**Kick-off: six-outlet power strip for desks and workshops**

Our customers in France run six earthed appliances from one 230 V wall socket and want to turn each one off without unplugging it. We need a mid-priced table-top power strip. Plan for 100,000 a year.

**What it must do**
- Six earthed outlets to CEE 7/5: well 39 mm across and 15 mm deep, pin holes on 19 mm centres, earth pin 4.8 mm thick, 14 mm proud and 10 mm off the hole line. Plug pins are 19 mm long and 4.0 to 4.8 mm thick.
- Take six angled plugs at once, each 37 mm across with a 12 mm cord tail, and leave the switches within reach.
- Switch each outlet separately and show when it is live. One further control disconnects both supply conductors.
- Carry 10 A in total. After an overload the user restores it without tools or spares. Limit mains surges.
- A single probe must not reach a live part.
- Each power contact holds a 3.8 mm pin gauge with at least 2 N; a plug comes out with at most 54 N.
- At least 3 mm between bare live, neutral and earth metal.

**Loads**
- 100 N on a plug, even the wrong way round; 50 N sideways near the earth pin's tip; 50 N on the overload control; 60 N on the cord.

**Limits**
- 390 x 85 x 45 mm over everything but the cord and its plug; 500 g with the plug but without the cord.
- At least 1.3 m of cord with a CEE 7/7 plug.
- Hangs from a hook up to 8 mm thick.
- Dry indoor use, IP20. Plastics are flame-retardant; those that hold live parts must pass the 125 °C ball-pressure test.

**The maker**
A plastics moulder with a small press shop. Its moulds open straight, with no side-moving cores. Wiring is bench work by hand, so keep loose wires few.

## Design

## What the plug already decides

The well takes 15 mm and the plug pin another 19 mm, so 34 of the 45 mm of height are spent. Below the pin's tip I need 3 mm of air, a 0.5 mm contact strip, a 0.5 mm rib and a 2 mm floor. That makes 40 mm.

One outlet may carry the whole 10 A, so every live contact is sized for it. The hardest push is a plug turned the wrong way: 100 N straight down on one earth pin.

## Six wells, seven switches, one narrow case

| Choice | Option | Sized at the limits | Result |
|---|---|---|---|
| Layout | Two rows of three | 2 x 39 + 3.5 web + 2 x 2 wall = 85.5 mm wide | Too wide, before any control |
| | One row, switches between sockets | 6 x 39 + 6 x 17 + 25 for the master + 25 guard = 386 mm | 4 mm left for all webs and walls |
| | One row, switches on a ledge in front | 324 x 71 mm body | Chosen |
| Socket angle | Hole line along the strip | Live and neutral clips share one line | A straight neutral strip would run through the live clips |
| | Hole line across the strip | An angled plug's cord runs along the row | It lies over the next socket |
| | 45° | Live and neutral lines 13.4 mm apart | Chosen |
| Switch to contact | A wire each | 600,000 more wires a year | Too much bench work |
| | Contact with its own tail | One joint at the switch | Chosen |

The pitch is 42.5 mm. At 45° a cord tail passes the next plug's centre at 42.5 x sin 45° = 30 mm. Less 18.5 mm of plug and 6 mm of tail, 5.5 mm stays free. A plug's edge is 8 mm behind the switch bezels.

The ledge is at 33 mm, 7 mm below the deck, and keeps the rockers below deck level.

## Getting 10 A through without a nest of wires

The cord's live core runs through a 10 A push-to-reset breaker, then both supply cores through a two-pole lit master switch. A brass rail, 4.5 x 0.8 mm, slots over the supply tabs of all six outlet switches. A thinner rail serves their lamps. Each live contact is one bronze strip: a clip at the pin and a fork on the switch's load tab. One neutral bar carries the other six clips. Only four link wires remain. A varistor with its own thermal fuse sits across the master's output.

Both rails lie in moulded seats, with their fingers 3.6 mm from each other's metal. The tightest gap is between a live fork and a lamp-rail finger: 7 − 1.8 − 1.75 = 3.45 mm.

## A clip for thin and thick pins

The clip is 0.5 mm phosphor bronze, 7 mm wide, with a 3.0 mm throat. A 4.0 mm pin spreads each leaf by 0.5 mm and a 4.8 mm pin by 0.9 mm. I estimate 8 N and 15 N a leaf, to be tested. Ribs in the pocket stop the leaves soon after that, before a tugged plug bends them for good.

## A shutter that two pins open and one cannot

Under each well floor a nylon shutter covers both holes. Two pins press its 53° ramps and drive it 5.3 mm aside; its stop comes at 6.5 mm. With equal friction on ramp and floor, a wedge locks at tan(angle/2): 0.50 here, but 0.41 at 45°. The steeper ramp costs height, which I have.

The shutter rides on a keel 1.5 mm wide. One probe tips it, and the low wing drops into a 0.6 mm hollow and jams. The spring gives about 0.9 N shut and 0.9 x 10.5/4 = 2.4 N at the stop.

## Where 100 N on an earth pin goes

The pin's collar bears on the earth bar, the bar on a cup in the carrier, and a hollow post in the base stands below. The post's top has 13.7 mm², so it sees 7 MPa. The post is narrower than the cup's bore, so the 1.5 mm carrier plate takes the push in shear: 100/(π x 5 x 1.5) = 4 MPa.

Sideways, 50 N acts 12 mm above the well floor: 600 N·mm on a 4.8 mm pin is 55 MPa, low for headed brass.

## Holding and hanging the cord

Two screws draw a toothed bar against two saddles in the shell. The gap is 6 mm high, so an 8.5 mm cord is squeezed by 29 %. A soft guard limits bending; its hexagonal neck is trapped in the end wall. The hanging eye belongs to the guard. A keyhole under the sockets would not work, because the contacts lie only 0.5 mm above the floor.

## Pieces and how they are made

| Piece | Material | Process | What it asks of the shape |
|---|---|---|---|
| Top shell, base | PC V0 | Injection moulding | 2 mm walls, draft, side openings halved at the seam |
| Carrier | PA6-GF30 V0 | Injection moulding | Trays open upward, pockets downward; gated at one end |
| Shutter | PA6 V0 | Injection moulding | Parted under the wings |
| Cord clamp | PA6-GF30 V0 | Injection moulding | Bed and teeth open along the pull |
| Cord guard | TPE V0 | Moulded over the cord | Grooves and eye open along the pull |
| Live contact, neutral bar | Phosphor bronze | Progressive die | One thickness, inside bends of 1 mm |
| Earth bar, two rails | Brass C260 | Blanked flat | No bends, round corners |
| Earth pin | Brass C260, nickel-plated | Cold heading, then riveting | Collar under twice the wire |
| Shutter spring | Stainless steel 304 | Coiling | Closed ends |

Bought: seven lit rocker switches, breaker, varistor, 1.5 m cord set with plug, link wire, a twist tie and twelve 2.9 x 13 screws.

## Building it face down

1. Snap the switches into the shell from outside, then turn it over.
2. Rivet the earth pins to their bar and push them through the well floors.
3. Load shutters and springs into the carrier; fix it with two screws.
4. Hook in the varistor, lay in the rails, push in the neutral bar and live contacts, and solder.
5. Seat breaker, guard and cord; tighten the clamp; solder cores and links.
6. Close the base with eight screws. Test every strip for earth continuity and insulation.

## Check against the brief

- **Outlets:** well 15 mm deep, holes on 19 mm centres, earth pin 4.8 mm thick, 14 mm proud and 10 mm off the hole line, all as asked. Draft narrows the well from 39 to 38.5 mm at its floor; that has to be checked against CEE 7/5, or the well widened.
- **Six angled plugs, switches in reach:** the plugs fit, with 5.5 mm free beside each tail; reach is to be tested. A cord that leaves toward the front hangs over a neighbour's rocker; if it blocks the finger, the sockets must be turned.
- **Separate switching, live lamps, two-pole master:** met; each outlet has its own switch with a lamp on the load side, and the master breaks live and neutral.
- **10 A:** ratings met, with 10 A for the breaker and outlet switches and 16 A for the master and plug. The fork's prongs are the smallest section, 1.3 mm², but lie soldered along the tab. Temperature rise to be tested.
- **Reset without tools:** met; the tripped button stands 2.4 mm out and is pushed back by thumb. **Surges:** to be tested.
- **Single probe:** to be tested.
- **Pin grip:** to be tested. I estimate 2 x 6.6 N x 0.2 = 2.6 N on the gauge; a greasy pin, with friction below 0.15, would miss 2 N, and the throat would have to be narrower than 3.0 mm.
- **Withdrawal, 54 N:** to be tested; two clips should add about 4 x 15 N x 0.3 = 18 N.
- **3 mm clearance:** to be checked on soldered strips. It is 3.45 mm before solder; 0.1 mm of play in the rail's slots leaves 0.35 mm for the joints, so each is inspected.
- **Push on plug and earth pin, cord pull, reset push:** to be tested. Only the earth pin's loads are worked out above; the carrier's plate between cup and post is the place to watch.
- **Size:** met; 349 x 76 x 40 mm with the reset button out, against 390 x 85 x 45 mm.
- **Mass:** to be weighed; about 430 g estimated with the plug. Walls of 3 mm would add some 90 g (75 cm³ x 1.2) and miss the limit.
- **Cord:** met, 1.5 m with a CEE 7/7 plug, less under 0.1 m inside the case, against 1.3 m. **Hook:** an 8 mm hook fits the 12 x 9 mm eye; the soft eye's strength is to be tested.
- **IP20:** to be tested. **Flame:** V0 grades chosen for the case, carrier, shutters, clamp and guard; the guard's soft grade is still to be tested. For the bought switches, breaker and plug, proof of flame and ball pressure has to be asked of their makers. **Ball pressure:** to be tested. The shell and base hold the rails and back the contacts, so both are in V0 polycarbonate, which usually softens near 140 °C; V0 PC-ABS usually softens near 110 °C and would fail at 125 °C. Polycarbonate flows less easily, so the filling of the 2 mm walls has to be checked. The cord's soft PVC can also craze it under stress, so the saddles and clamp bosses are to be checked, and the cord pulled again, after ageing in warmth.
- **Straight-opening moulds, few wires:** met; the side openings are split at the seam, and there are four link wires. **Price, 100,000 a year:** not costed; mould cavities and bench time have to be worked out first.

Trade-offs I accept: the 3.5 to 4 mm webs between wells may show slight sinks. All seven switches also fit turned round, so the bench needs a check until switches and openings are keyed. Only its screws locate the cord clamp. Ten screws are too near a wall for a robot's spindle. The carrier has sharp inside corners and may warp by about 0.4 mm; the corners at its cups must be rounded, and the shutters' run checked on the first mouldings. The neutral bar uses only about half of its strip.

design.py (build123d, millimetres) builds the pieces and their assembly, and ends with product, the parts list, where each made piece names the folder of its shop programs. Its other words: bodies: what moves as one, the first standing still; joins: how the copies of a body hold; joints: a tree, each at 0 in the pose drawn; holds_by: the pair that keeps a setting, or hand, or load; stops: copies that meet at the end of a range; springs: their two ends; cables: drawn only; order: each copy with the way it comes from, and how far; show: about six seconds of the product at work; yearly: how many are made in a year; spec: the ratings, loads, sizes and flows of such a product; turn: leaves its place by turning. Part 1 of 2:

FILE: design.py
"""Six-way type E power strip, 230 V 10 A, with a lit switch for each outlet, a master switch and a breaker."""
from math import cos, radians, sin, tan

from build123d import *


# Case
LENGTH, WIDTH, HEIGHT = 324, 71, 40
END_R, CORNER_R, EDGE_R, FOOT_R, ROOT_R = 80, 20, 2, 3, 0.5
WALL, DRAFT, FINE_DRAFT = 2, 1, 0.5
SPLIT, LEDGE = 16.5, 33
STEP_X, STEP_Y, STEP_R, STEP_ROUND = -141, -11.3, 39, 3
LIP, LIP_PLAY, LIP_HEIGHT, RIB, PLAY = 0.9, 0.2, 2, 1.3, 0.15
LIP_GAP, DIMPLE_D, DIMPLE, SPRUE_D = 15, 10, 0.5, 5

# Sockets to CEE 7/5
OUTLETS, PITCH, FIRST_X, ROW_Y, SOCKET_ANGLE = 6, 42.5, -83, 12, -45
WELL_D, WELL_DEPTH, WELL_DRAFT, WELL_WALL, WEB, RIM_R = 39, 15, 0.9, 1.5, 8, 0.7
HOLE_D, HOLE_SPAN = 5.5, 19
PIN_D, NOSE_R, EARTH_OFFSET, EARTH_PROUD = 4.8, 2, 10, 14
WELL_FLOOR = HEIGHT - WELL_DEPTH
UNDER_WELL = WELL_FLOOR - WALL
OUTLET_X = [FIRST_X + k * PITCH for k in range(OUTLETS)]
ROW_LENGTH = (OUTLETS - 1) * PITCH
ROW_X = FIRST_X + ROW_LENGTH / 2
STUB_D, STUB_AT = 3.5, (ROW_X + 0.5, ROW_Y - 2)  # the shell's sprue, beside the corner of a tray
HOLE_XY = HOLE_SPAN / 2 * cos(radians(SOCKET_ANGLE))
EARTH_XY = EARTH_OFFSET * cos(radians(SOCKET_ANGLE))
SOCKETS = [Location((x, ROW_Y, 0), (0, 0, SOCKET_ANGLE)) for x in OUTLET_X]

# Switches and breaker
SWITCH_Y, SWITCH_BEZEL, SWITCH_ROCKER = -23, (25.5, 17), (16.5, 9.5)
MASTER_X, MASTER_Z, MASTER_BEZEL, MASTER_ROCKER = FIRST_X - PITCH, 34, (31, 25), (19, 16)
DISH, DISH_SIDE_R, DISH_CORNER_R, DISH_SLOPE = (38.5, 35), 80, 7, 0.8
TILT, BEZEL_HEIGHT, SWITCHED_ON = 11, 2, [False, True, True, False, False, False]
BUTTON_D, BULGE_D, BULGE = 8.5, 20, 2.5
SWITCH_BODY, MASTER_BODY, ROCKER_DEPTH, PIVOT_D = (22, 13.5, 13), (28, 22, 17), 3, 2
TAB_PITCH, TAB_T, TAB_W, TAB_LENGTH = 7, 0.8, 4.8, 7  # 4.8 x 0.8 tabs to IEC 61210
LUG_W, LUG_LENGTH, LUG_SLOT, LUG_EYE, POLE_SPAN = 6.3, 8.5, (3.8, 2), 5.2, 10  # 6.3 x 0.8 tabs to IEC 61210 with a solder eye
BREAKER, BREAKER_Y, NECK_D, NECK, BUTTON_TRAVEL, BACK_LUG = (22, 23, 13), -33.2, 11, 2, 2, 5
VARISTOR, VARISTOR_Z, LEAD_D, LEAD, LEAD_SPAN, LEAD_HOOK = (22, 17, 9.5), 7.4, 0.8, 5.5, 7.5, 1.5
MASTER_EYE_Z, TAB_END = MASTER_Z - MASTER_BODY[2] - LUG_EYE, LEDGE - SWITCH_BODY[2] - TAB_LENGTH

# Thread-forming screws 2.9 x 13 and their bosses
SCREW_LENGTH, BOSS_D, PILOT_D, CLOSE_D, CLEAR_D, SEAT_D, TOWER_D = 13, 6.4, 2.5, 3.2, 3.4, 6.5, 9.2
BOSS_Y, END_SCREW_X, END_SCREW_Y, CLAMP_SPAN = ROW_Y + 15.3, 151, 19, 19
GAP_X = [x + PITCH / 2 for x in OUTLET_X[:-1]]
BACK_SCREWS = [(x, BOSS_Y) for x in GAP_X[::2]]
CASE_SCREWS = [*BACK_SCREWS, *[(x, SWITCH_Y) for x in GAP_X[1::2]],
               (-END_SCREW_X, END_SCREW_Y), (-END_SCREW_X, -END_SCREW_Y), (END_SCREW_X, -END_SCREW_Y)]
CARRIER_SCREWS = [(x, BOSS_Y) for x in GAP_X[1::2]]
CLAMP_SCREWS = [(-END_SCREW_X, side * CLAMP_SPAN / 2) for side in (-1, 1)]

# Shutters and carrier
CARRIER_Z, PLATE_T, PLATE_W, PLATE_END, PASS_D, POST_D, CUP_D = 13.8, 1.5, 41, 24, 5.6, 5, 7.8
POCKET, LEAF_STOP = (7.6, 13.6), (7.9, 1.7)
SHUTTER_W, SHUTTER_L, SHUTTER_TRAVEL, SHUTTER_TIP, HUB_W, HUB_BACK = 26, 5.8, 6.5, 7.9, 7, 5.8
RAMP, RAMP_ANGLE, LAND, WING_LEAN, KEEL_W, KEEL_H, TRACK, CATCH = 4.9, 53, 0.5, 15, 1.5, 1.1, 0.7, (5.5, 0.6)
SPRING_D, SPRING_WIRE, SPRING_FITTED, SPRING_FREE, SPRING_SEAT, SPRING_Z = 4, 0.35, 15, 19, -1.4, 19
WING_Z, UNDER_CARRIER, TRAY_BACK = CARRIER_Z + KEEL_H + 0.1, CARRIER_Z - PLATE_T, SPRING_SEAT + SPRING_FITTED
TRAY_W, TRAY_L, TRAY_TOP = SHUTTER_W + 0.5, TRAY_BACK + SHUTTER_L / 2, UNDER_WELL + 0.5

# Contacts and bars
CLIP_T, CLIP_R, CLIP_W, CLIP_Z, SPINE_W, SPINE_END = 0.5, 1, 7, 2.5, 7, 5.5
FOOT, LEAF = 5, [(41, 2.3), (90, 8.3), (-86, 1.7)]  # root, heel and flare: each turn, and the run after it
TAIL_W, TAIL_X, TAIL_Y, SHOULDER = 5.6, -8.1, SWITCH_Y - ROW_Y + HOLE_XY, 3.5
FORK_W, FORK_DEPTH, FORK_Z, SLOT, PINCH = 3.6, 5, TAB_END - CLIP_Z, TAB_T + 0.2, TAB_T - 0.08
EYE_D, FLAG_X, FLAG_W, FLAG_H, FLAG_EYES = 2, 14, 8, 7.5, [(-1.9, 5), (1.9, 5)]
SLEEVE_D, SLEEVE, PIN_HOLE = 7.8, 3, PIN_D + 0.4
BAR_T, BAR_CORNER, COLLAR_D, COLLAR_T, RIVET_D, RIVET_HEAD = 0.6, 1, 7, 1, 3, (4.6, 0.8)
EARTH_Z, EARTH_EYE, EARTH_SPINE, EARTH_FINGER = UNDER_WELL - SLEEVE - COLLAR_T - BAR_T, (-13, -10), 4.5, (7.5, 3.75)
RAIL_Z, RAIL_START, RAIL_FINGER, SLOT_RUN, RAIL_RIB_END = SPLIT + 0.1, -PITCH / 2 - 2, (3.5, 3.9), 4.3, -9
RAIL_T, RAIL_EYE, RAIL_SPINE = 0.8, (-23, -9.75), 4.5
LAMP_T, LAMP_Y, LAMP_SPINE, LAMP_EYE, LAMP_EYE_D = 0.5, -8.7, 2.4, (0, -7.5), 1.3

# Cord, guard and plug
CORD_D = 8.5
CORE_D, LAMP_WIRE_D = 2.6, 1.8  # 1.5 and 0.5 mm2
GRIP, TOOTH, TOOTH_SPAN, BED_D = (8.6, 6), 1.2, 6, 9.4  # the teeth squeeze this cord by 29 %, the thinnest of its kind by 19 %
CLAMP_L, CLAMP_W, CLAMP_H, CLAMP_T = 26, 9.6, 9.5, 2.5
GUARD_LENGTH, GUARD_ROOT, GUARD_TIP, GROOVE_PITCH, GROOVE_W, GROOVE_D = 25, 15, 12, 7, 1.6, 10.1
GUARD_NECK, NECK_LENGTH = 11, 2.6  # a hexagon, so that it cannot turn
HANGER, HANGER_AT, HANGER_BAR = (16, 13), (-14, 12), 2
PLUG_D, PLUG_NOSE, PLUG_FLATS, PLUG_PIN = 36.5, 18, 32, 19  # CEE 7/7
PLUG_LENGTH, PLUG_ANGLE, PLUG_TAIL, PLUG_TAIL_D, PLUG_RIB_PITCH = 32, -20, 36, 12, 3
PLUG_GRIP, PLUG_GRIP_Y, PLUG_GRIP_SLOPE = 30, 9, 6
PLUG_AT = Location((-183, 48, PLUG_D / 2), (0, 0, PLUG_ANGLE))
TAIL_AT = Location((0, 24, 0), (0, 0, -PLUG_ANGLE))
TIE_AT, TIE_R, TIE_WIRE = Vector(-88, 79, 15.5), 14.3, 1.5
HANK = [(-198, 9, 14), (-212, 37, 9), (-214, 74, 6), (-190, 95, 9), (-132, 94, 16),  # 1.5 m of cord in figures of eight
        (-88, 85, 23), (-55, 86, 38), (-25, 94, 45), (-14, 98, 28), (-28, 97, 12), (-62, 86, 12),
        (-88, 73, 11), (-117, 55, 9), (-157, 35, 17), (-181, 30, 32), (-197, 46, 40), (-188, 72, 39), (-154, 87, 34), (-118, 84, 28),
        (-87, 76, 24), (-55, 64, 22), (-21, 56, 17), (3, 79, 13), (-16, 107, 12), (-56, 97, 8),
        (-88, 81, 7), (-130, 57, 13), (-154, 37, 29), (-170, 38, 42), (-172, 57, 47), (-151, 72, 39), (-117, 73, 26),
        (-88, 70, 18), (-53, 62, 12), (-19, 61, 7), (9, 86, 4.5), (-11, 119, 6), (-53, 110, 8), (-88, 88, 12), (-114, 75, 15)]

FROM_BELOW, FROM_FRONT = (Align.CENTER, Align.CENTER, Align.MIN), (Align.CENTER, Align.MIN)


def level(z):
    return Plane.XY.offset(z)


def plan(inset):
    """The outline of the case at the seam: straight sides and bowed ends."""
    with BuildSketch() as outline:
        SlotOverall(LENGTH - 2 * inset, 2 * (END_R - inset))
        Rectangle(2 * LENGTH, WIDTH - 2 * inset, mode=Mode.INTERSECT)
        fillet(outline.vertices(), CORNER_R - inset)
    return outline.sketch


def upper_body(inset):
    """The deck and the lower ledge for the switches, with a rounded step between them."""
    with BuildPart() as ledge_room:
        with BuildSketch(level(HEIGHT + 1)):
            with Locations((STEP_X - inset, STEP_Y + inset)):
                RectangleRounded(2 * LENGTH, 2 * WIDTH, STEP_R + inset, align=(Align.MIN, Align.MAX))
        extrude(amount=LEDGE - inset - HEIGHT - 1, taper=DRAFT)
        fillet(ledge_room.edges().group_by(Axis.Z)[0], STEP_ROUND - 0.5 + inset)
    with BuildPart() as body:
        with BuildSketch(level(SPLIT)):
            add(plan(inset))
        extrude(amount=HEIGHT - inset - SPLIT, taper=DRAFT)
        add(ledge_room.part, mode=Mode.SUBTRACT)
        fillet(body.edges().group_by(Axis.Z)[-1].sort_by_distance((0, STEP_Y, HEIGHT))[0], STEP_ROUND - inset)
        sides = [f for f in body.faces() if f.bounding_box().min.Z < SPLIT + 1]
        fillet([e for f in sides for e in f.edges() if e.bounding_box().min.Z > SPLIT + 1], max(EDGE_R - inset, ROOT_R))
    return body.part


def lower_body(inset):
    with BuildPart() as body:
        with BuildSketch(level(SPLIT)):
            add(plan(inset))
        extrude(amount=inset - SPLIT, taper=DRAFT)
        fillet(body.edges().group_by(Axis.Z)[0], FOOT_R - inset)
    return body.part


def dish(grow):
    """The cushion-shaped outline of the master switch's recess."""
    with BuildSketch() as outline:
        Rectangle(WIDTH, WIDTH)
        for size, angle in zip(DISH * 2, (0, 90, 180, 270)):
            with PolarLocations(DISH_SIDE_R - size / 2, 1, angle):
                Circle(DISH_SIDE_R + grow, mode=Mode.INTERSECT)
        fillet(outline.vertices(), DISH_CORNER_R + grow)
    return outline.sketch


def recesses(grow, deeper):
    """The six wells and the dish of the master switch."""
    with BuildPart() as sunk:
        with BuildSketch(level(HEIGHT)):
            with Locations(*SOCKETS):
                Circle(WELL_D / 2 + grow)
        extrude(amount=-WELL_DEPTH - deeper, taper=WELL_DRAFT)
        for z, smaller in ((HEIGHT, 0), (MASTER_Z - deeper, DISH_SLOPE)):
            with BuildSketch(level(z)):
                with Locations((MASTER_X, ROW_Y)):
                    add(dish(grow - smaller))
        loft(ruled=True)
    return sunk.part


def bulge(keep):
    """One half of the swelling round the reset button."""
    with BuildPart() as swelling:
        with BuildSketch(Plane((MASTER_X, -WIDTH / 2, SPLIT))):
            with BuildLine():
                Spline((BULGE_D / 2, 0.3), (BUTTON_D / 2, -BULGE), tangents=[(-1, -0.4), (-1, -0.1)])
                Polyline((BUTTON_D / 2, -BULGE), (0, -BULGE), (0, 0.8), (BULGE_D / 2, 0.8), (BULGE_D / 2, 0.3))
            make_face()
        revolve(axis=Axis((MASTER_X, 0, SPLIT), (0, 1, 0)))
        split(bisect_by=level(SPLIT), keep=keep)
    return swelling.part


def ports():
    """The openings on the seam: for the guard's neck, and for the breaker's neck and button."""
    with BuildPart() as openings:
        with BuildSketch(Plane.YZ.offset(-LENGTH / 2 + 2 * WALL)):
            with Locations((0, SPLIT)):
                RegularPolygon(GUARD_NECK / 2 + 0.05, 6, major_radius=False)
        extrude(amount=-WIDTH)
        for diameter, depth in ((NECK_D + 2 * PLAY, NECK + PLAY), (BUTTON_D + 0.5, WIDTH)):
            with BuildSketch(Plane.XZ.offset(-BREAKER_Y)):
                with Locations((MASTER_X, SPLIT)):
                    Circle(diameter / 2)
            extrude(amount=depth)
    return openings.part


def cradle(root, way):
    # Crossed ribs whose lugs hold the breaker sideways and take the push on its button
    wide, deep, high = BREAKER
    with BuildPart() as ribs:
        for size in ((wide + 4, RIB), (RIB, deep + 2)):
            with BuildSketch(level(root)):
                with Locations((MASTER_X, BREAKER_Y + deep / 2 + BACK_LUG - 1)):
                    Rectangle(*size)
            extrude(amount=SPLIT - way * (high / 2 - 2.5) - root, taper=FINE_DRAFT)
        with Locations((MASTER_X, BREAKER_Y + deep / 2, SPLIT)):
            Box(wide + 2 * PLAY, deep + 2 * PLAY, high, mode=Mode.SUBTRACT)
    return ribs.part


def earth_post(foot, top, diameter):
    # A hollow post that takes the push on an earth pin
    with BuildPart() as post:
        with BuildSketch(level(foot)):
            with Locations((0, -EARTH_OFFSET)):
                Circle(diameter / 2)
        extrude(amount=top - foot, taper=FINE_DRAFT)
        with BuildSketch(level(top)):
            with Locations((0, -EARTH_OFFSET)):
                Circle(diameter / 2 - RIB)
        extrude(amount=foot - top, taper=FINE_DRAFT, mode=Mode.SUBTRACT)
    return post.part


def rail_ribs(root):
    # Cross ribs between the switches; those of the shell and the base meet at the seam and trap both rails
    with BuildPart() as ribs:
        with BuildSketch(level(root)):
            with Locations(*[(x - PITCH / 2, RAIL_RIB_END) for x in OUTLET_X]):
                Rectangle(RIB, WIDTH / 2 - WALL / 2 + RAIL_RIB_END, align=(Align.CENTER, Align.MAX))
        extrude(amount=SPLIT - root, taper=FINE_DRAFT)
        with Locations((0, SWITCH_Y - RAIL_EYE[1], SPLIT)):  # seat of the live rail
            Box(LENGTH, RAIL_SPINE + 0.2, RAIL_Z + RAIL_T - SPLIT, align=FROM_BELOW, mode=Mode.SUBTRACT)
        with Locations((0, SWITCH_Y + LAMP_Y + LAMP_SPINE / 2 + 0.1, SPLIT)):  # seat of the lamp rail
            Box(LENGTH, WIDTH, RAIL_Z + LAMP_T - SPLIT, align=(Align.CENTER, Align.MAX, Align.MIN), mode=Mode.SUBTRACT)
    return ribs.part


def tray_outline(grow):
    """The outside of a shutter's tray."""
    with BuildSketch() as outline:
        with Locations((0, TRAY_BACK - TRAY_L / 2)):
            RectangleRounded(TRAY_W + 2 * (RIB + grow), TRAY_L + 2 * (RIB + grow), RIB + grow)
    return outline.sketch


def outline_of(size, oval, grow=0, mode=Mode.ADD):
    """Sketches an oval or a rounded rectangle of that size."""
    if oval:
        return Ellipse(size[0] / 2 + grow, size[1] / 2 + grow, mode=mode)
    return RectangleRounded(size[0] + 2 * grow, size[1] + 2 * grow, 0.8 + grow, mode=mode)


def make_top_shell():
    bosses = CASE_SCREWS + CARRIER_SCREWS + CLAMP_SCREWS
    with BuildPart() as room:  # the inside
        add(upper_body(WALL))
        add(recesses(WELL_WALL, WALL), mode=Mode.SUBTRACT)
        with BuildSketch(level(HEIGHT)):  # webs tie the wells to each other and to the back wall
            with Locations(*[(x, ROW_Y) for x in GAP_X], *[(x, WIDTH / 2 - WALL) for x in OUTLET_X]):
                Rectangle(WEB, WEB)
        extrude(amount=UNDER_WELL - HEIGHT, taper=FINE_DRAFT, mode=Mode.SUBTRACT)
        with BuildSketch(level(HEIGHT)):  # and to the step
            with Locations(*[(x, STEP_Y + 0.7) for x in OUTLET_X]):
                Rectangle(WEB, WEB, align=FROM_FRONT)
        extrude(amount=LEDGE - HEIGHT, taper=FINE_DRAFT, mode=Mode.SUBTRACT)
        with BuildSketch(level(HEIGHT)):
            with Locations(*bosses):
                Circle(BOSS_D / 2)
        extrude(amount=SPLIT - HEIGHT, taper=FINE_DRAFT, mode=Mode.SUBTRACT)
        with BuildSketch(level(HEIGHT)):  # two saddles bite the cord, facing the clamp's teeth
            with Locations((-END_SCREW_X, 0)), GridLocations(TOOTH_SPAN, 0, 2, 1):
                Rectangle(TOOTH + 0.4, CLAMP_SPAN)
        extrude(amount=SPLIT - HEIGHT, taper=FINE_DRAFT, mode=Mode.SUBTRACT)
        with BuildSketch(level(HEIGHT)):  # ribs lead the cord's pull from the clamp's bosses into the end wall
            with Locations(*CLAMP_SCREWS):
                Rectangle(LENGTH / 2 - END_SCREW_X, RIB, align=(Align.MAX, Align.CENTER))
        extrude(amount=SPLIT - HEIGHT, taper=FINE_DRAFT, mode=Mode.SUBTRACT)
        with BuildSketch(level(UNDER_WELL)):  # shallow seats locate the carrier's trays and give the shutters headroom
            with Locations(*SOCKETS):
                add(tray_outline(LIP_PLAY))
        extrude(amount=TRAY_TOP - UNDER_WELL)
        with BuildSketch(level(UNDER_WELL)):  # sleeves steady the earth pins
            with Locations(*SOCKETS), Locations((0, -EARTH_OFFSET)):
                Circle(SLEEVE_D / 2)
        extrude(amount=-SLEEVE, taper=DRAFT, mode=Mode.SUBTRACT)
        with BuildSketch(level(UNDER_WELL)):  # the stub of the sprue hangs free under the middle web, cut off level with the seam
            with Locations(STUB_AT):
                Circle(STUB_D / 2)
        extrude(amount=SPLIT - UNDER_WELL, taper=DRAFT, mode=Mode.SUBTRACT)
        with BuildSketch(Plane.YZ.offset(-END_SCREW_X)):
            with Locations((0, SPLIT)):
                outline_of(GRIP, oval=True)
        extrude(amount=CLAMP_W / 2, both=True)
        add(cradle(HEIGHT, -1), mode=Mode.SUBTRACT)
        add(rail_ribs(HEIGHT), mode=Mode.SUBTRACT)
        for x, y in bosses:
            with BuildSketch(level(SPLIT)):
                with Locations((x, y)):
                    Circle(PILOT_D / 2)
            extrude(amount=(LEDGE if y < STEP_Y and x > STEP_X else HEIGHT) - WALL - SPLIT, taper=FINE_DRAFT)
        with BuildSketch(level(SPLIT)):  # rebate for the lip of the base
            add(plan(LIP))
            add(plan(WALL + LIP_PLAY), mode=Mode.SUBTRACT)
        extrude(amount=LIP_HEIGHT + PLAY)
    with BuildPart() as shell:
        add(upper_body(0))
        add(recesses(0, 0), mode=Mode.SUBTRACT)
        deck = shell.faces().filter_by(Plane.XY).sort_by(Axis.Z)[-1]
        fillet([edge for rim in deck.inner_wires() for edge in rim.edges()], RIM_R)
        floors = shell.faces().filter_by(Plane.XY).group_by(Axis.Z)
        fillet([edge for floor in (*floors[1], *floors[-2]) for edge in floor.edges()], ROOT_R)
        add(bulge(Keep.TOP))
        add(room.part, mode=Mode.SUBTRACT)
        add(ports(), mode=Mode.SUBTRACT)
        with BuildSketch(level(WELL_FLOOR)):
            with Locations(*SOCKETS), Locations((0, -EARTH_OFFSET)):
                Circle(PIN_HOLE / 2)
        extrude(amount=-WALL - SLEEVE, mode=Mode.SUBTRACT)
        with BuildSketch(level(WELL_FLOOR)):
            with Locations(*SOCKETS), GridLocations(HOLE_SPAN, 0, 2, 1):
                Circle(HOLE_D / 2)
        with BuildSketch(level(LEDGE)):
            with Locations(*[(x, SWITCH_Y) for x in OUTLET_X]):
                outline_of(SWITCH_BODY, True, PLAY)
        with BuildSketch(level(MASTER_Z)):
            with Locations((MASTER_X, ROW_Y)):
                outline_of(MASTER_BODY, False, PLAY)
        extrude(amount=-WALL, mode=Mode.SUBTRACT)
    return shell.part

def make_base():
    with BuildPart() as base:
        add(lower_body(0))
        add(bulge(Keep.BOTTOM))
        add(lower_body(WALL), mode=Mode.SUBTRACT)
        with BuildSketch(level(SPLIT)):  # lip
            add(plan(LIP + LIP_PLAY))
            add(plan(WALL), mode=Mode.SUBTRACT)
            with Locations((-LENGTH / 2, 0), (MASTER_X, -WIDTH / 2)):
                Rectangle(LIP_GAP, LIP_GAP, mode=Mode.SUBTRACT)
        extrude(amount=LIP_HEIGHT)
        add(ports(), mode=Mode.SUBTRACT)
        add(cradle(WALL, 1))
        add(rail_ribs(WALL))
        with Locations((ROW_X, -DIMPLE_D / 2)):  # a dimple keeps the stub of the sprue off the table
            Cone(DIMPLE_D / 2, DIMPLE_D / 2 - DIMPLE, DIMPLE, align=FROM_BELOW, mode=Mode.SUBTRACT)
            with Locations((0, 0, DIMPLE)):
                Cylinder(SPRUE_D / 2, DIMPLE - 0.1, align=(Align.CENTER, Align.CENTER, Align.MAX))
            with Locations((0, 0, WALL)):
                Cone(DIMPLE_D / 2 + WALL, DIMPLE_D / 2, DIMPLE, align=FROM_BELOW)
        varistor_x = MASTER_X + LEAD + VARISTOR[0] / 2
        with BuildSketch(level(WALL)):  # a notched rib holds the varistor under the end of the carrier
            with Locations((varistor_x, ROW_Y)):
                Rectangle(RIB, VARISTOR[1] + 2 * WALL)
        extrude(amount=VARISTOR_Z - WALL, taper=FINE_DRAFT)
        with BuildSketch(level(VARISTOR_Z - VARISTOR[2] / 2)):
            with Locations((varistor_x, ROW_Y)):
                Rectangle(2 * RIB, VARISTOR[1] + 2 * PLAY)
        extrude(amount=VARISTOR[2] / 2, taper=-DRAFT, mode=Mode.SUBTRACT)
        with BuildSketch(level(WALL)):  # ribs that back the contacts
            with Locations((ROW_X, ROW_Y)), GridLocations(0, 2 * HOLE_XY, 1, 2):
                Rectangle(ROW_LENGTH + 2 * (HOLE_XY + SPINE_END), RIB)
        extrude(amount=CLIP_Z - WALL)
        with Locations(*SOCKETS):
            add(earth_post(WALL, UNDER_CARRIER, POST_D))
        with BuildSketch(level(WALL)):  # hollow towers for the screws
            with Locations(*CASE_SCREWS):
                Circle(TOWER_D / 2)
        extrude(amount=SPLIT - WALL, taper=FINE_DRAFT)
        with BuildSketch():
            with Locations(*CASE_SCREWS):
                Circle(SEAT_D / 2)
        extrude(amount=SPLIT - WALL, taper=FINE_DRAFT, mode=Mode.SUBTRACT)
        with Locations(level(SPLIT)), Locations(*CASE_SCREWS):
            Hole(CLEAR_D / 2, WALL)
    return base.part


def spring_bed(start):
    """The room of a shutter spring, open upward."""
    with BuildPart() as bed:
        with BuildSketch(level(TRAY_TOP)):
            with Locations((0, start - 0.1)):
                Rectangle(SPRING_D + 0.5, TRAY_BACK - start + 0.2, align=FROM_FRONT)
        extrude(amount=SPRING_Z - SPRING_D / 2 - 0.1 - TRAY_TOP, taper=DRAFT)
    return bed.part


def make_shutter():
    # Two steep ramps on a narrow keel: two pins drive it aside, even if the plug leans 5 degrees; one probe tips it into a catch
    front, rise = -SHUTTER_L / 2, RAMP * tan(radians(RAMP_ANGLE))
    with BuildPart() as shutter:
        with BuildSketch(level(WING_Z)):
            Rectangle(SHUTTER_W, SHUTTER_L)
        extrude(amount=LAND + rise, taper=DRAFT)
        with BuildSketch(Plane.YZ):
            with Locations((front, WING_Z + LAND)):
                Polygon((0, 0), (RAMP, rise), (0, rise), align=None)
        extrude(amount=SHUTTER_W, both=True, mode=Mode.SUBTRACT)
        with BuildSketch(Plane.XZ):  # the ends lean in, to clear the tray and the well as it tips
            with Locations((0, WING_Z)):
                Trapezoid(SHUTTER_W, LAND + rise, 90 - WING_LEAN, align=FROM_FRONT)
        extrude(amount=SHUTTER_L, both=True, mode=Mode.INTERSECT)
        with BuildSketch(level(WING_Z)):
            with Locations((0, front)):
                Rectangle(HUB_W, HUB_BACK - front, align=FROM_FRONT)
        extrude(amount=TRAY_TOP - 0.6 - WING_Z, taper=DRAFT)
        add(spring_bed(SPRING_SEAT), mode=Mode.SUBTRACT)
        with BuildSketch(level(WING_Z)):
            with Locations((0, front)):
                Rectangle(KEEL_W, HUB_BACK - front, align=FROM_FRONT)
        extrude(amount=-KEEL_H)
    return shutter.part


def shutter_tray():
    # Walls, keel track and spring seat for one shutter, and the post behind the earth pin
    front, high = -SHUTTER_L / 2, TRAY_TOP - CARRIER_Z
    lean = high * tan(radians(FINE_DRAFT))
    with BuildPart() as tray:
        with BuildSketch(level(CARRIER_Z)):
            add(tray_outline(0))
        extrude(amount=high, taper=FINE_DRAFT)
        with BuildSketch(level(TRAY_TOP)):
            with Locations((0, front - lean)):
                Rectangle(TRAY_W + 2 * lean, TRAY_L + 2 * lean, align=FROM_FRONT)
        extrude(amount=-high, taper=FINE_DRAFT, mode=Mode.SUBTRACT)
        with BuildSketch(level(CARRIER_Z)):
            with Locations((0, HUB_BACK + SHUTTER_TRAVEL)):
                Rectangle(HUB_W, TRAY_BACK - HUB_BACK - SHUTTER_TRAVEL + RIB / 2, align=FROM_FRONT)
        extrude(amount=high, taper=FINE_DRAFT)
        add(spring_bed(HUB_BACK), mode=Mode.SUBTRACT)
        with Locations((0, HUB_BACK + SHUTTER_TRAVEL, CARRIER_Z)):  # the stop is relieved for the shutter's gate scar
            Box(KEEL_W + 2 * RIB, 0.8, high, align=FROM_BELOW, mode=Mode.SUBTRACT)
        with BuildSketch(level(CARRIER_Z)):
            with Locations((0, front - RIB / 2)), GridLocations(KEEL_W + 0.4 + RIB, 0, 2, 1):
                Rectangle(RIB, TRAY_L + RIB, align=FROM_FRONT)
        extrude(amount=TRACK)
        add(earth_post(CARRIER_Z, EARTH_Z, CUP_D))  # it bears on the bar, clear of the rivet's head
    return tray.part


def clip_pocket():
    # The insulating pocket round one clip; notches in its rim locate the strip and take the pull of a plug
    rim = WALL + 0.2
    with BuildPart() as pocket:
        with BuildSketch(level(UNDER_CARRIER)):
            RectangleRounded(POCKET[0] + 2 * RIB, POCKET[1] + 2 * RIB, RIB)
        extrude(amount=rim - UNDER_CARRIER, taper=FINE_DRAFT)
        with BuildSketch(level(rim)):
            Rectangle(POCKET[0] + 0.2, POCKET[1] + 0.2)
        extrude(amount=UNDER_CARRIER - rim, taper=FINE_DRAFT, mode=Mode.SUBTRACT)
        Box(PITCH, SPINE_W + 0.2, CLIP_Z + CLIP_T, align=FROM_BELOW, mode=Mode.SUBTRACT)
        with BuildSketch(level(UNDER_CARRIER)):  # two ribs stop the leaves before a tug on the plug can bend them for good
            Rectangle(RIB, POCKET[1] + RIB)
            Rectangle(RIB, LEAF_STOP[0], mode=Mode.SUBTRACT)
        extrude(amount=-LEAF_STOP[1])
    return pocket.part


def make_carrier():
    # Shutter trays above, contact pockets below
    holes = [(x + side * HOLE_XY, ROW_Y - side * HOLE_XY) for x in OUTLET_X for side in (-1, 1)]
    tray, pocket = shutter_tray(), clip_pocket()
    with BuildPart() as carrier:
        with BuildSketch(level(CARRIER_Z)):
            with Locations((ROW_X, ROW_Y)):
                SlotCenterToCenter(ROW_LENGTH, PLATE_W)
            with Locations((OUTLET_X[-1], ROW_Y)):  # a flat end takes the gate
                RectangleRounded(PLATE_W, PLATE_END, RIB)
            with Locations(*[(x, y + TOWER_D / 2) for x, y in BACK_SCREWS]):
                SlotCenterToCenter(TOWER_D, TOWER_D + 0.6, rotation=90, mode=Mode.SUBTRACT)
            with Locations(*holes):
                Circle(PASS_D / 2, mode=Mode.SUBTRACT)
        extrude(amount=-PLATE_T)
        with BuildSketch(level(CARRIER_Z)):  # catches: a wing that is tipped drops into its hollow and cannot slide
            with Locations(*SOCKETS), Locations((0, -SHUTTER_L / 2)), GridLocations(TRAY_W - CATCH[0], 0, 2, 1):
                Rectangle(CATCH[0], SHUTTER_L + 0.3, align=FROM_FRONT)
        extrude(amount=-CATCH[1], mode=Mode.SUBTRACT)
        with BuildSketch(level(CARRIER_Z)):  # pads that meet the shell's bosses
            with Locations(*CARRIER_SCREWS):
                Circle(BOSS_D / 2)
        extrude(amount=SPLIT - CARRIER_Z)
        with Locations(level(SPLIT)), Locations(*CARRIER_SCREWS):
            Hole(CLOSE_D / 2)
        with BuildSketch(level(CARRIER_Z)):  # a rib carries the spine of the earth bar
            with Locations((ROW_X - EARTH_XY, ROW_Y - EARTH_XY + EARTH_EYE[1])):
                Rectangle(ROW_LENGTH + POST_D, RIB)
        extrude(amount=EARTH_Z - CARRIER_Z, taper=FINE_DRAFT)
        with Locations(*SOCKETS):
            add(tray)
        with Locations(*holes):
            add(pocket)
    return carrier.part


def make_shutter_spring():
    with BuildPart() as spring:
        with BuildSketch():
            Circle(SPRING_D / 2)
            Circle(SPRING_D / 2 - SPRING_WIRE, mode=Mode.SUBTRACT)
        extrude(amount=SPRING_FITTED)
    return spring.part


def clip():
    # Two leaves on a wide, springy foot; the 3 mm throat presses on pins of 4.0 to 4.8 mm with 8 to 15 N
    middle_r, heading = CLIP_R + CLIP_T / 2, 0
    corners = [Vector(FOOT, CLIP_T / 2)]
    for turn, run in LEAF:
        heading += turn
        corners.append(corners[-1] + Vector(run, 0).rotate(Axis.Z, heading))
    with BuildPart() as leaves:
        with BuildSketch(Plane.YZ):
            with BuildLine():
                FilletPolyline(*[(-p.X, p.Y) for p in reversed(corners)], *corners, radius=middle_r)
            trace(line_width=CLIP_T)
        extrude(amount=CLIP_W / 2, both=True)
    return leaves.part


def fork():
    """The corners of a live contact's fork, in x and height, from the tail's left edge to its right; two nibs pinch the tab."""
    prong = [(FORK_W / 2, 0), (FORK_W / 2, FORK_DEPTH), (SLOT, FORK_DEPTH), (PINCH / 2, FORK_DEPTH - 1), (SLOT / 2, 0)]
    prongs = [(side * x - HOLE_XY, FORK_Z + z) for side in (-1, 1) for x, z in prong[::-side]]
    return [(TAIL_X - TAIL_W / 2, FORK_Z - SHOULDER), *prongs, (TAIL_X + TAIL_W / 2, FORK_Z - SHOULDER)]


def make_live_contact():
    # A clip whose tail runs to the switch; its fork is pushed home on the load tab, and then soldered
    with BuildPart() as contact:
        add(clip())
        with Locations((TAIL_X, 0, 0)):
            Box(SPINE_END - TAIL_X, SPINE_W, CLIP_T, align=(Align.MIN, Align.CENTER, Align.MIN))
        with BuildSketch(Plane.YZ.offset(TAIL_X)):
            with BuildLine():
                FilletPolyline((SPINE_W / 2, CLIP_T / 2), (TAIL_Y, CLIP_T / 2), (TAIL_Y, FORK_Z - SHOULDER), radius=CLIP_R + CLIP_T / 2)
            trace(line_width=CLIP_T)
        extrude(amount=TAIL_W / 2, both=True)
        with BuildSketch(Plane.XZ.offset(-TAIL_Y)):
            Polygon(*reversed(fork()), align=None)
        extrude(amount=CLIP_T / 2, both=True)
    return contact.part


def make_neutral_bar():
    leaves = clip()
    with BuildPart() as bar:
        with Locations((ROW_LENGTH / 2, 0)):
            Box(ROW_LENGTH + 2 * SPINE_END, SPINE_W, CLIP_T, align=FROM_BELOW)
        with GridLocations(PITCH, 0, OUTLETS, 1, align=Align.MIN):
            add(leaves)
        with BuildSketch(Plane.YZ.offset(FLAG_X)):  # an upright flag, with room on both sides to hook the wires
            with BuildLine():
                FilletPolyline((0, CLIP_T / 2), (FOOT + CLIP_T, CLIP_T / 2), (FOOT + CLIP_T, FLAG_H), radius=CLIP_R + CLIP_T / 2)
            trace(line_width=CLIP_T)
        extrude(amount=FLAG_W / 2, both=True)
        with Locations(*[(FLAG_X + x, FOOT, z) for x, z in FLAG_EYES]):
            Cylinder(EYE_D / 2, FOOT, rotation=(90, 0, 0), mode=Mode.SUBTRACT)
    return bar.part


def comb(start, middle, spine, finger):
    """The corners of a flat bar: a spine, and a finger for each outlet."""
    (wide, reach), outer, inner = finger, middle - spine / 2, middle + spine / 2
    teeth = [(k * PITCH + dx * wide / 2, y) for k in range(OUTLETS) for dx, y in ((-1, inner), (-1, reach), (1, reach), (1, inner))]
    return [(start, outer), (ROW_LENGTH + wide / 2, outer), *teeth[-2::-1], (start, inner)]


EARTH_COMB = comb(EARTH_EYE[0] - 3, EARTH_EYE[1], EARTH_SPINE, EARTH_FINGER)
RAIL_COMB = comb(RAIL_START - TAB_PITCH, RAIL_EYE[1], RAIL_SPINE, RAIL_FINGER)
LAMP_COMB = comb(RAIL_START + TAB_PITCH, LAMP_Y, LAMP_SPINE, RAIL_FINGER)


def make_earth_bar():
    with BuildPart() as bar:
        with BuildSketch() as blank:
            Polygon(*EARTH_COMB, align=None)
            fillet(blank.vertices(), BAR_CORNER)
            with GridLocations(PITCH, 0, OUTLETS, 1, align=Align.MIN):
                Circle(RIVET_D / 2 + 0.05, mode=Mode.SUBTRACT)
            with Locations(EARTH_EYE):
                Circle(EYE_D / 2, mode=Mode.SUBTRACT)
        extrude(amount=BAR_T)
    return bar.part


def rail(corners, eye, eye_d, thickness):
    # A comb with a slot for one tab of each switch; its fingers end 3.6 mm from the other rail
    with BuildPart() as bar:
        with BuildSketch() as blank:
            Polygon(*corners, align=None)
            fillet(blank.vertices(), BAR_CORNER)
            with GridLocations(PITCH, 0, OUTLETS, 1, align=Align.MIN):
                SlotCenterToCenter(SLOT_RUN, SLOT, rotation=90, mode=Mode.SUBTRACT)
            with Locations(eye):
                Circle(eye_d / 2, mode=Mode.SUBTRACT)
        extrude(amount=thickness)
    return bar.part


def make_switch_rail():
    """Feeds the six supply tabs from behind."""
    return rail(RAIL_COMB, RAIL_EYE, EYE_D, RAIL_T)


def make_lamp_rail():
    """Gives the six lamps their neutral from the front."""
    return rail(LAMP_COMB, LAMP_EYE, LAMP_EYE_D, LAMP_T)


def make_earth_pin(riveted=True):
    """Stands on the earth bar; before riveting its tail holds the metal of the head."""
    with BuildPart() as pin:
        Cylinder(PIN_D / 2, COLLAR_T + SLEEVE + WALL + EARTH_PROUD, align=FROM_BELOW)
        fillet(pin.edges().sort_by(Axis.Z)[-1], NOSE_R)
        Cylinder(COLLAR_D / 2, COLLAR_T, align=FROM_BELOW)  # collar and rivet
        with BuildSketch():
            Circle(RIVET_D / 2)
        extrude(amount=-BAR_T - (0 if riveted else RIVET_HEAD[1] * (RIVET_HEAD[0] / RIVET_D) ** 2))
        if riveted:
            with BuildSketch(level(-BAR_T)):
                Circle(RIVET_HEAD[0] / 2)
            extrude(amount=-RIVET_HEAD[1])
    return pin.part


def make_cord_clamp():
    # A channel whose two flanges keep the cord's bed from bending; the sheath swells between two teeth in the bed
    with BuildPart() as clamp:
        with BuildSketch():
            RectangleRounded(CLAMP_W, CLAMP_L, 0.8)
        extrude(amount=-CLAMP_H, taper=DRAFT)
        with BuildSketch(level(-CLAMP_H)):
            Rectangle(SEAT_D, 2 * CLAMP_L)
        extrude(amount=CLAMP_H - CLAMP_T, taper=DRAFT, mode=Mode.SUBTRACT)
        with BuildSketch(Plane.YZ):
            Circle(BED_D / 2 + WALL)
            split(bisect_by=Plane.XZ)
        extrude(amount=SEAT_D / 2, both=True)
        Cylinder(BED_D / 2, 2 * CLAMP_W, rotation=(0, 90, 0), mode=Mode.SUBTRACT)
        with BuildSketch(Plane.YZ.offset(-TOOTH_SPAN / 2), Plane.YZ.offset(TOOTH_SPAN / 2)):
            Circle(BED_D / 2)
            outline_of(GRIP, True, mode=Mode.SUBTRACT)
            split(bisect_by=Plane.XZ)
        extrude(amount=TOOTH / 2, both=True)
        with GridLocations(0, CLAMP_SPAN, 1, 2):
            Hole(CLOSE_D / 2)
    return clamp.part


def make_cord_guard():
    with BuildPart() as guard:
        with BuildSketch() as section:
            Polygon((-GUARD_LENGTH, 0), (0, 0), (0, GUARD_ROOT / 2), (-GUARD_LENGTH, GUARD_TIP / 2), align=None)
            with Locations((-GUARD_LENGTH / 2 - 1, GROOVE_D / 2)), GridLocations(GROOVE_PITCH, 0, 3, 1):
                Trapezoid(GROOVE_W + 0.2, 3, 84, rotation=180, align=(Align.CENTER, Align.MAX), mode=Mode.SUBTRACT)
            fillet([v for v in section.vertices() if v.Y > GROOVE_D / 2 + 0.1 and v.X < -1], 0.7)
        revolve(axis=Axis.X)
        with BuildSketch(Plane.XZ):  # a spine bridges the grooves above and below
            tip, root = GUARD_TIP / 2 - 0.3, GUARD_ROOT / 2 - 0.3
            Polygon((1 - GUARD_LENGTH, -tip), (0, -root), (0, root), (1 - GUARD_LENGTH, tip), align=None)
        extrude(amount=HANGER_BAR / 2, both=True)
        with BuildSketch(Plane.YZ):  # neck
            RegularPolygon(GUARD_NECK / 2, 6, major_radius=False)
        extrude(amount=NECK_LENGTH)
        with BuildSketch(Plane.YZ.offset(NECK_LENGTH)):  # inner flange
            Circle(GUARD_ROOT / 2)
        extrude(amount=WALL)
        with BuildPart() as eye:
            with BuildSketch():
                with Locations(HANGER_AT):
                    outline_of(HANGER, True)
                    outline_of(HANGER, True, -HANGER_BAR, Mode.SUBTRACT)
            extrude(amount=HANGER_BAR / 2 + 0.2, both=True)
            fillet(eye.edges().filter_by(Plane.XY), 0.7)
        with BuildSketch(Plane.YZ):
            Circle(CORD_D / 2)
        extrude(amount=GUARD_LENGTH, both=True, mode=Mode.SUBTRACT)
    return guard.part


def switch_case(bezel, body, rocker, oval):
    """Bezel, body and two snap lugs of a bought rocker switch; the panel's face is at z = 0."""
    end = body[0] / 2
    with BuildPart() as case:
        with BuildSketch():
            outline_of(bezel, oval)
        extrude(amount=BEZEL_HEIGHT)
        fillet(case.edges().group_by(Axis.Z)[-1], 0.7)
        with BuildSketch():
            outline_of(body, oval)
        extrude(amount=-body[2])
        with BuildSketch(Plane.XZ):
            Polygon((1 - end, -10), (end - 1, -10), (end + 0.6, -WALL), (-end - 0.6, -WALL), align=None)
        extrude(amount=1.5, both=True)
        with BuildSketch(level(-ROCKER_DEPTH)):
            outline_of((rocker[0] + 1, rocker[1]), oval, 0.3)
        extrude(amount=ROCKER_DEPTH + BEZEL_HEIGHT, mode=Mode.SUBTRACT)
        Cylinder(PIVOT_D / 2 + 0.05, rocker[1] + 2.4, rotation=(90, 0, 0), mode=Mode.SUBTRACT)
    return case.part


def rocker_cap(size, oval):
    """A concave rocker on its pivot; each half of its underside meets the case at full tilt."""
    half, tilt = size[0] / 2, radians(TILT)
    top, heel = BEZEL_HEIGHT + 0.4 + half * tan(tilt), (ROCKER_DEPTH * sin(tilt), -ROCKER_DEPTH * cos(tilt))
    toe = heel[1] + (half + 1 - heel[0]) * tan(tilt)
    with BuildPart() as cap:
        with BuildSketch(Plane.XZ):
            with BuildLine():
                Polyline((-half - 1, top), (-half - 1, toe), (-heel[0], heel[1]), heel, (half + 1, toe), (half + 1, top))
                SagittaArc((half + 1, top), (-half - 1, top), 0.8)
            make_face()
        extrude(amount=size[1], both=True)
        with BuildSketch():
            outline_of(size, oval)
        extrude(amount=size[0], both=True, mode=Mode.INTERSECT)
        fillet(cap.faces().sort_by(Axis.Z)[-1].edges(), 0.5)
        Cylinder(PIVOT_D / 2, size[1] + 2, rotation=(90, 0, 0))
    return cap.part


def make_outlet_switch():
    with BuildPart() as switch:
        add(switch_case(SWITCH_BEZEL, SWITCH_BODY, SWITCH_ROCKER, True))
        with BuildSketch(level(-SWITCH_BODY[2])):  # tabs: lamp neutral, load, supply
            with GridLocations(TAB_PITCH, 0, 3, 1):
                Rectangle(TAB_T, TAB_W)
        extrude(amount=-TAB_LENGTH)
    return switch.part


def make_master_switch():
    with BuildPart() as switch:
        add(switch_case(MASTER_BEZEL, MASTER_BODY, MASTER_ROCKER, False))
        with BuildSketch(level(-MASTER_BODY[2])):  # tabs: in on the left, out in the middle, live in front
            with Locations((-POLE_SPAN / 2, 0)), GridLocations(POLE_SPAN, POLE_SPAN, 2, 2):
                Rectangle(TAB_T, LUG_W)
        extrude(amount=-LUG_LENGTH)
        with BuildSketch(Plane.YZ):
            with Locations((0, MASTER_EYE_Z - MASTER_Z)), GridLocations(POLE_SPAN, 0, 2, 1):
                SlotOverall(*LUG_SLOT, rotation=90)
        extrude(amount=MASTER_BODY[0], both=True, mode=Mode.SUBTRACT)
    return switch.part


def make_outlet_rocker():
    return rocker_cap(SWITCH_ROCKER, True)


def make_master_rocker():
    return rocker_cap(MASTER_ROCKER, False)

def make_breaker():
    wide, deep, high = BREAKER
    with BuildPart() as breaker:
        Box(wide, deep, high, align=(Align.CENTER, Align.MIN, Align.CENTER))
        with BuildSketch(Plane.XZ):
            Circle(NECK_D / 2)
        extrude(amount=NECK)
        with BuildSketch(Plane.XZ.offset(-deep)):
            with GridLocations(2 * TAB_PITCH, 0, 2, 1):
                Rectangle(TAB_T, LUG_W)
        extrude(amount=-LUG_LENGTH)
        with BuildSketch(Plane.YZ):
            with Locations((deep + LUG_EYE, 0)):
                SlotOverall(*LUG_SLOT)
        extrude(amount=wide, both=True, mode=Mode.SUBTRACT)
        with BuildSketch(Plane.XZ):
            Circle(BUTTON_D / 2 + 0.1)
        extrude(amount=NECK, mode=Mode.SUBTRACT)
        with BuildSketch(Plane.XZ):
            Circle(NECK_D / 2 - 0.4)
        extrude(amount=-BUTTON_TRAVEL - 1, mode=Mode.SUBTRACT)
    return breaker.part


def make_reset_button():
    with BuildPart() as button:
        with BuildSketch(Plane.XZ.offset(-BUTTON_TRAVEL)):
            Circle(BUTTON_D / 2)
        extrude(amount=BUTTON_TRAVEL + WIDTH / 2 + BREAKER_Y + BULGE + 0.4)
        fillet(button.edges().sort_by(Axis.Y)[0], 0.5)
        with BuildSketch(Plane.XZ.offset(-BUTTON_TRAVEL)):  # captive flange
            Circle(NECK_D / 2 - 0.5)
        extrude(amount=-1)
    return button.part


def make_varistor():
    long, wide, thick = VARISTOR
    eye = MASTER_EYE_Z - LUG_SLOT[0] / 2 + LEAD_D / 2 + 0.05 - VARISTOR_Z
    with BuildPart() as varistor:
        with Locations((LEAD + long - wide / 2, 0)):
            Cylinder(wide / 2, thick)
            Box(long - wide / 2, wide, thick, align=(Align.MAX, Align.CENTER, Align.CENTER))
        fillet(varistor.edges().filter_by(Plane.XY), 1.5)
        for side in (-1, 1):  # the leads hook into the lower end of the master's output eyes, and leave the rest to the links
            tab, body = side * POLE_SPAN / 2, side * LEAD_SPAN / 2
            with BuildLine():
                FilletPolyline((-LEAD_HOOK, tab, eye), (LEAD_HOOK, tab, eye), (LEAD - 1, body, 0), (LEAD + 1, body, 0), radius=1)
            with BuildSketch(Plane.YZ.offset(-LEAD_HOOK)):
                with Locations((tab, eye)):
                    Circle(LEAD_D / 2)
            sweep()
    return varistor.part


def make_plug():
    """The angled CEE 7/7 plug of the cord set; its face is at y = 0."""
    with BuildPart() as plug:
        with BuildSketch(Plane.XZ.offset(-PLUG_NOSE)):
            Circle(PLUG_D / 2)
        with BuildSketch(Plane.XZ.offset(-PLUG_LENGTH)):
            Ellipse(PLUG_D / 2 - 3, PLUG_D / 2 - 9)
        loft()
        fillet(plug.edges().sort_by(Axis.Y)[-1], 4)
        with BuildSketch(Plane.XZ):
            Circle(PLUG_D / 2)
            with Locations((EARTH_OFFSET, 0)):  # socket for the earth pin
                Circle(HOLE_D / 2, mode=Mode.SUBTRACT)
            with GridLocations(PLUG_D, 0, 2, 1):  # grooves for the side earth strips
                Rectangle(4.5, 4.5, mode=Mode.SUBTRACT)
        extrude(amount=-PLUG_NOSE)
        with GridLocations(PLUG_D / 2 + 3.5, 0, 2, 1), Locations((0, 0, PLUG_FLATS), (0, 0, -PLUG_FLATS)):  # flats beside the guide ribs
            Box(PLUG_D / 2, 2 * PLUG_LENGTH, PLUG_FLATS, mode=Mode.SUBTRACT)
        for turn in (0, 180):  # flat finger grips, sunk behind the rim of the nose
            with Locations(Rotation(0, turn, 0) * Location((0, PLUG_GRIP_Y, PLUG_GRIP / 2), (-PLUG_GRIP_SLOPE, 0, 0))):
                Box(PLUG_D, PLUG_LENGTH, PLUG_D, align=(Align.CENTER, Align.MIN, Align.MIN), mode=Mode.SUBTRACT)
        with BuildSketch(Plane(TAIL_AT)):
            Rectangle(PLUG_TAIL, PLUG_TAIL_D / 2, align=Align.MIN)
            with Locations((PLUG_TAIL - 10, PLUG_TAIL_D / 2)), GridLocations(PLUG_RIB_PITCH, 0, 6, 1):
                Rectangle(1.2, 2.2, mode=Mode.SUBTRACT)
        revolve(axis=Axis.X.located(TAIL_AT))
    return plug.part


def make_plug_pin():
    with BuildPart() as pin:
        with BuildSketch(Plane.XZ):
            Circle(PIN_D / 2)
        extrude(amount=PLUG_PIN)
        fillet(pin.edges().sort_by(Axis.Y)[0], NOSE_R)
    return pin.part


def make_plug_earth_strip():
    with BuildPart() as strip:
        with Locations((PLUG_D / 2 - 2.25, 0, 0)):
            Box(0.8, PLUG_NOSE, 4, align=(Align.MIN, Align.MIN, Align.CENTER))
    return strip.part


def make_screw():
    with BuildPart() as screw:  # pan head, cross recess
        Cylinder(2.75, 2.4, align=FROM_BELOW)
        fillet(screw.edges().sort_by(Axis.Z)[-1], 1.2)
        with BuildSketch(level(2.4)):
            Rectangle(3, 0.7)
            Rectangle(0.7, 3)
        extrude(amount=-1.4, mode=Mode.SUBTRACT)
        with BuildSketch(Plane.XZ):
            Polygon((0, 0), (0, -SCREW_LENGTH), (0.3, -SCREW_LENGTH), (1.45, 2.3 - SCREW_LENGTH), (1.45, 0), align=None)
        revolve()
    return screw.part


# Places
TILTS = [TILT if on else -TILT for on in SWITCHED_ON]
MASTER_AT = Vector(MASTER_X, ROW_Y, MASTER_Z)
BREAKER_AT = Vector(MASTER_X, BREAKER_Y, SPLIT)
EARTH_AT = Vector(FIRST_X - EARTH_XY, ROW_Y - EARTH_XY, EARTH_Z)
NEUTRAL_AT = Vector(FIRST_X - HOLE_XY, ROW_Y + HOLE_XY, CLIP_Z)
LIVE_RAIL_AT = Location((FIRST_X + TAB_PITCH, SWITCH_Y, RAIL_Z + RAIL_T), (180, 0, 0))
LAMP_RAIL_AT = Location((FIRST_X - TAB_PITCH, SWITCH_Y, RAIL_Z))
SCREWS = [Location((x, y, z), (180, 0, 0))
          for places, z in ((CARRIER_SCREWS, UNDER_CARRIER), (CLAMP_SCREWS, SPLIT - CLAMP_T), (CASE_SCREWS, SPLIT - WALL)) for x, y in places]

if __name__ == "__main__":
    switch, rocker, shutter, spring = make_outlet_switch(), make_outlet_rocker(), make_shutter(), make_shutter_spring()
    contact, earth_pin, screw = make_live_contact(), make_earth_pin(), make_screw()
    plug_pin, earth_strip = make_plug_pin(), make_plug_earth_strip()
    assembly = Compound(children=[
        Location() * make_top_shell(),  # Top shell-1
        Location() * make_base(),  # Base-1
        Location() * make_carrier(),  # Carrier-1
        *[socket * shutter for socket in SOCKETS],  # Shutter
        *[socket * Location((0, SPRING_SEAT, SPRING_Z), (-90, 0, 0)) * spring for socket in SOCKETS],  # Shutter spring
        *[Location((x + HOLE_XY, ROW_Y - HOLE_XY, CLIP_Z)) * contact for x in OUTLET_X],  # Live contact
        Location(NEUTRAL_AT) * make_neutral_bar(),  # Neutral bar-1
        Location(EARTH_AT) * make_earth_bar(),  # Earth bar-1
        *[Location(EARTH_AT + (k * PITCH, 0, BAR_T)) * earth_pin for k in range(OUTLETS)],  # Earth pin
        LIVE_RAIL_AT * make_switch_rail(),  # Switch rail-1
        LAMP_RAIL_AT * make_lamp_rail(),  # Lamp rail-1
        Location((-END_SCREW_X, 0, SPLIT)) * make_cord_clamp(),  # Cord clamp-1
        Location((-LENGTH / 2, 0, SPLIT)) * make_cord_guard(),  # Cord guard-1
        Location(MASTER_AT) * make_master_switch(),  # Master switch-1
        Location(MASTER_AT, (0, TILT, 0)) * make_master_rocker(),  # Master rocker-1
        *[Location((x, SWITCH_Y, LEDGE)) * switch for x in OUTLET_X],  # Outlet switch
        *[Location((x, SWITCH_Y, LEDGE), (0, tilt, 0)) * rocker for x, tilt in zip(OUTLET_X, TILTS)],  # Outlet rocker
        Location(BREAKER_AT) * make_breaker(),  # Breaker-1
        Location(BREAKER_AT) * make_reset_button(),  # Reset button-1
        Location((MASTER_X, ROW_Y, VARISTOR_Z)) * make_varistor(),  # Varistor-1
        *[place * screw for place in SCREWS],  # Screw
        PLUG_AT * make_plug(),  # Plug-1
        *[PLUG_AT * Location((0, 0, side * HOLE_SPAN / 2)) * plug_pin for side in (-1, 1)],  # Plug pin
        *[PLUG_AT * Location((0, 0, 0), (0, turn, 0)) * earth_strip for turn in (0, 180)],  # Plug earth strip
    ])


def copies(name, count, first=1):
    return [f"{name}-{k}" for k in range(first, first + count)]


def cable(diameter, finish, points, leaves, arrives):
    """A cable that runs smoothly through its points."""
    points = [Vector(p) for p in points]
    ways = [Vector(leaves), *[(b - a).normalized() for a, b in zip(points, points[2:])], Vector(arrives)]
    return {"d": diameter, "finish": finish, "through": [["case", list(p), list(way)] for p, way in zip(points, ways)]}


def made(folder, material, finish, **more):
    return {"folder": folder, "material": material, "finish": finish, **more}


def bought(name, material, finish, grams):
    return {"bought": name, "material": material, "finish": finish, "grams": grams}


def in_socket(k, y, z):
    return list((SOCKETS[k - 1] * Location((0, y, z))).position)


WHITE, BLACK, RED = "#f2f2f0 plastic", "#141412 plastic", "#c8141e plastic"
BROWN, BLUE, GREEN_YELLOW = "#6b3a1e plastic", "#1e56b4 plastic", "#8cb41e plastic"
MASTER = "double-pole rocker switch 250 V 16 A, with neon indicator lamp 0.2 W"
SWITCH = "oval rocker switch 250 V 10 A, with neon indicator lamp 0.2 W"
CUT_OUT = "thermal circuit breaker 250 V 10 A, push to reset"
CORD_SET = "mains plug CEE 7/7 250 V 16 A, moulded on 1.5 m of H05VV-F 3G1.5"
EACH = range(1, OUTLETS + 1)
UP, DOWN, RIGHT, LEFT, FORWARD = [0, 0, 1], [0, 0, -1], [1, 0, 0], [-1, 0, 0], [0, -1, 0]
SHUTTER_WAY = list(Vector(0, 1).rotate(Axis.Z, SOCKET_ANGLE))

# Wiring
SHEATH_END = Vector(CLAMP_W / 2 + 2 - END_SCREW_X, 0, SPLIT)
BREAKER_IN, BREAKER_OUT = (BREAKER_AT + (side * TAB_PITCH - TAB_T / 2, BREAKER[1] + LUG_EYE, 0) for side in (1, -1))
LIVE_IN, NEUTRAL_IN, LIVE_OUT, NEUTRAL_OUT = (Vector(MASTER_X - x - TAB_T / 2, ROW_Y + side * POLE_SPAN / 2, MASTER_EYE_Z + LEAD_D)
                                              for x in (POLE_SPAN, 0) for side in (-1, 1))
NEUTRAL_EYE, LAMP_FEED = (NEUTRAL_AT + (FLAG_X + x, FOOT + CLIP_T + side * CLIP_T / 2, z) for (x, z), side in zip(FLAG_EYES, (1, -1)))
CORD = [SHEATH_END, *[(-LENGTH / 2 - x, 0, SPLIT) for x in (0, GUARD_LENGTH - 5, GUARD_LENGTH)], *HANK,
        (PLUG_AT * TAIL_AT * Location((PLUG_TAIL, 0, 0))).position]
TIE = [TIE_AT + Vector((k / 8 - 1) * TIE_WIRE, 0, -TIE_R).rotate(Axis.X, 45 * k) for k in range(17)]

product = {
    "name": "Six-way power strip with individual switches",
    "yearly": 100000,
    "pieces": {
        "Top shell": made("top_shell", "PC V0", WHITE),
        "Base": made("base", "PC V0", WHITE),
        "Carrier": made("carrier", "PA6-GF30 V0", BLACK),
        "Shutter": made("shutter", "PA6 V0", BLACK),
        "Shutter spring": made("shutter_spring", "stainless steel 304", "stainless steel"),
        "Live contact": made("live_contact", "phosphor bronze", "phosphor bronze"),
        "Neutral bar": made("neutral_bar", "phosphor bronze", "phosphor bronze"),
        "Earth bar": made("earth_bar", "brass C260", "brass"),
        "Earth pin": made("earth_pin", "brass C260", "nickel", set=True),
        "Switch rail": made("switch_rail", "brass C260", "brass"),
        "Lamp rail": made("lamp_rail", "brass C260", "brass"),
        "Cord clamp": made("cord_clamp", "PA6-GF30 V0", BLACK),
        "Cord guard": made("cord_guard", "TPE V0", WHITE),
        "Master switch": bought(MASTER, "PA6", BLACK, 11),
        "Master rocker": bought(MASTER, "PC", RED, 2),
        "Outlet switch": bought(SWITCH, "PA6", BLACK, 4),
        "Outlet rocker": bought(SWITCH, "PC", RED, 1),
        "Breaker": bought(CUT_OUT, "bakelite", BLACK, 11),
        "Reset button": bought(CUT_OUT, "PA6", RED, 0.5),
        "Varistor": bought("varistor 14 mm 275 V AC with its own thermal fuse", "ceramic", BLUE, 5),
        "Screw": {"bought": "TAPPING 2.9x13"},
        # Plug, pins, strips and cord are one bought cord set; the earth tube and the joints inside the plug are undrawn
        "Plug": bought(CORD_SET, "PVC", WHITE, 38),
        "Plug pin": bought(CORD_SET, "brass", "nickel", 3),
        "Plug earth strip": bought(CORD_SET, "brass", "nickel", 0.5),
    },
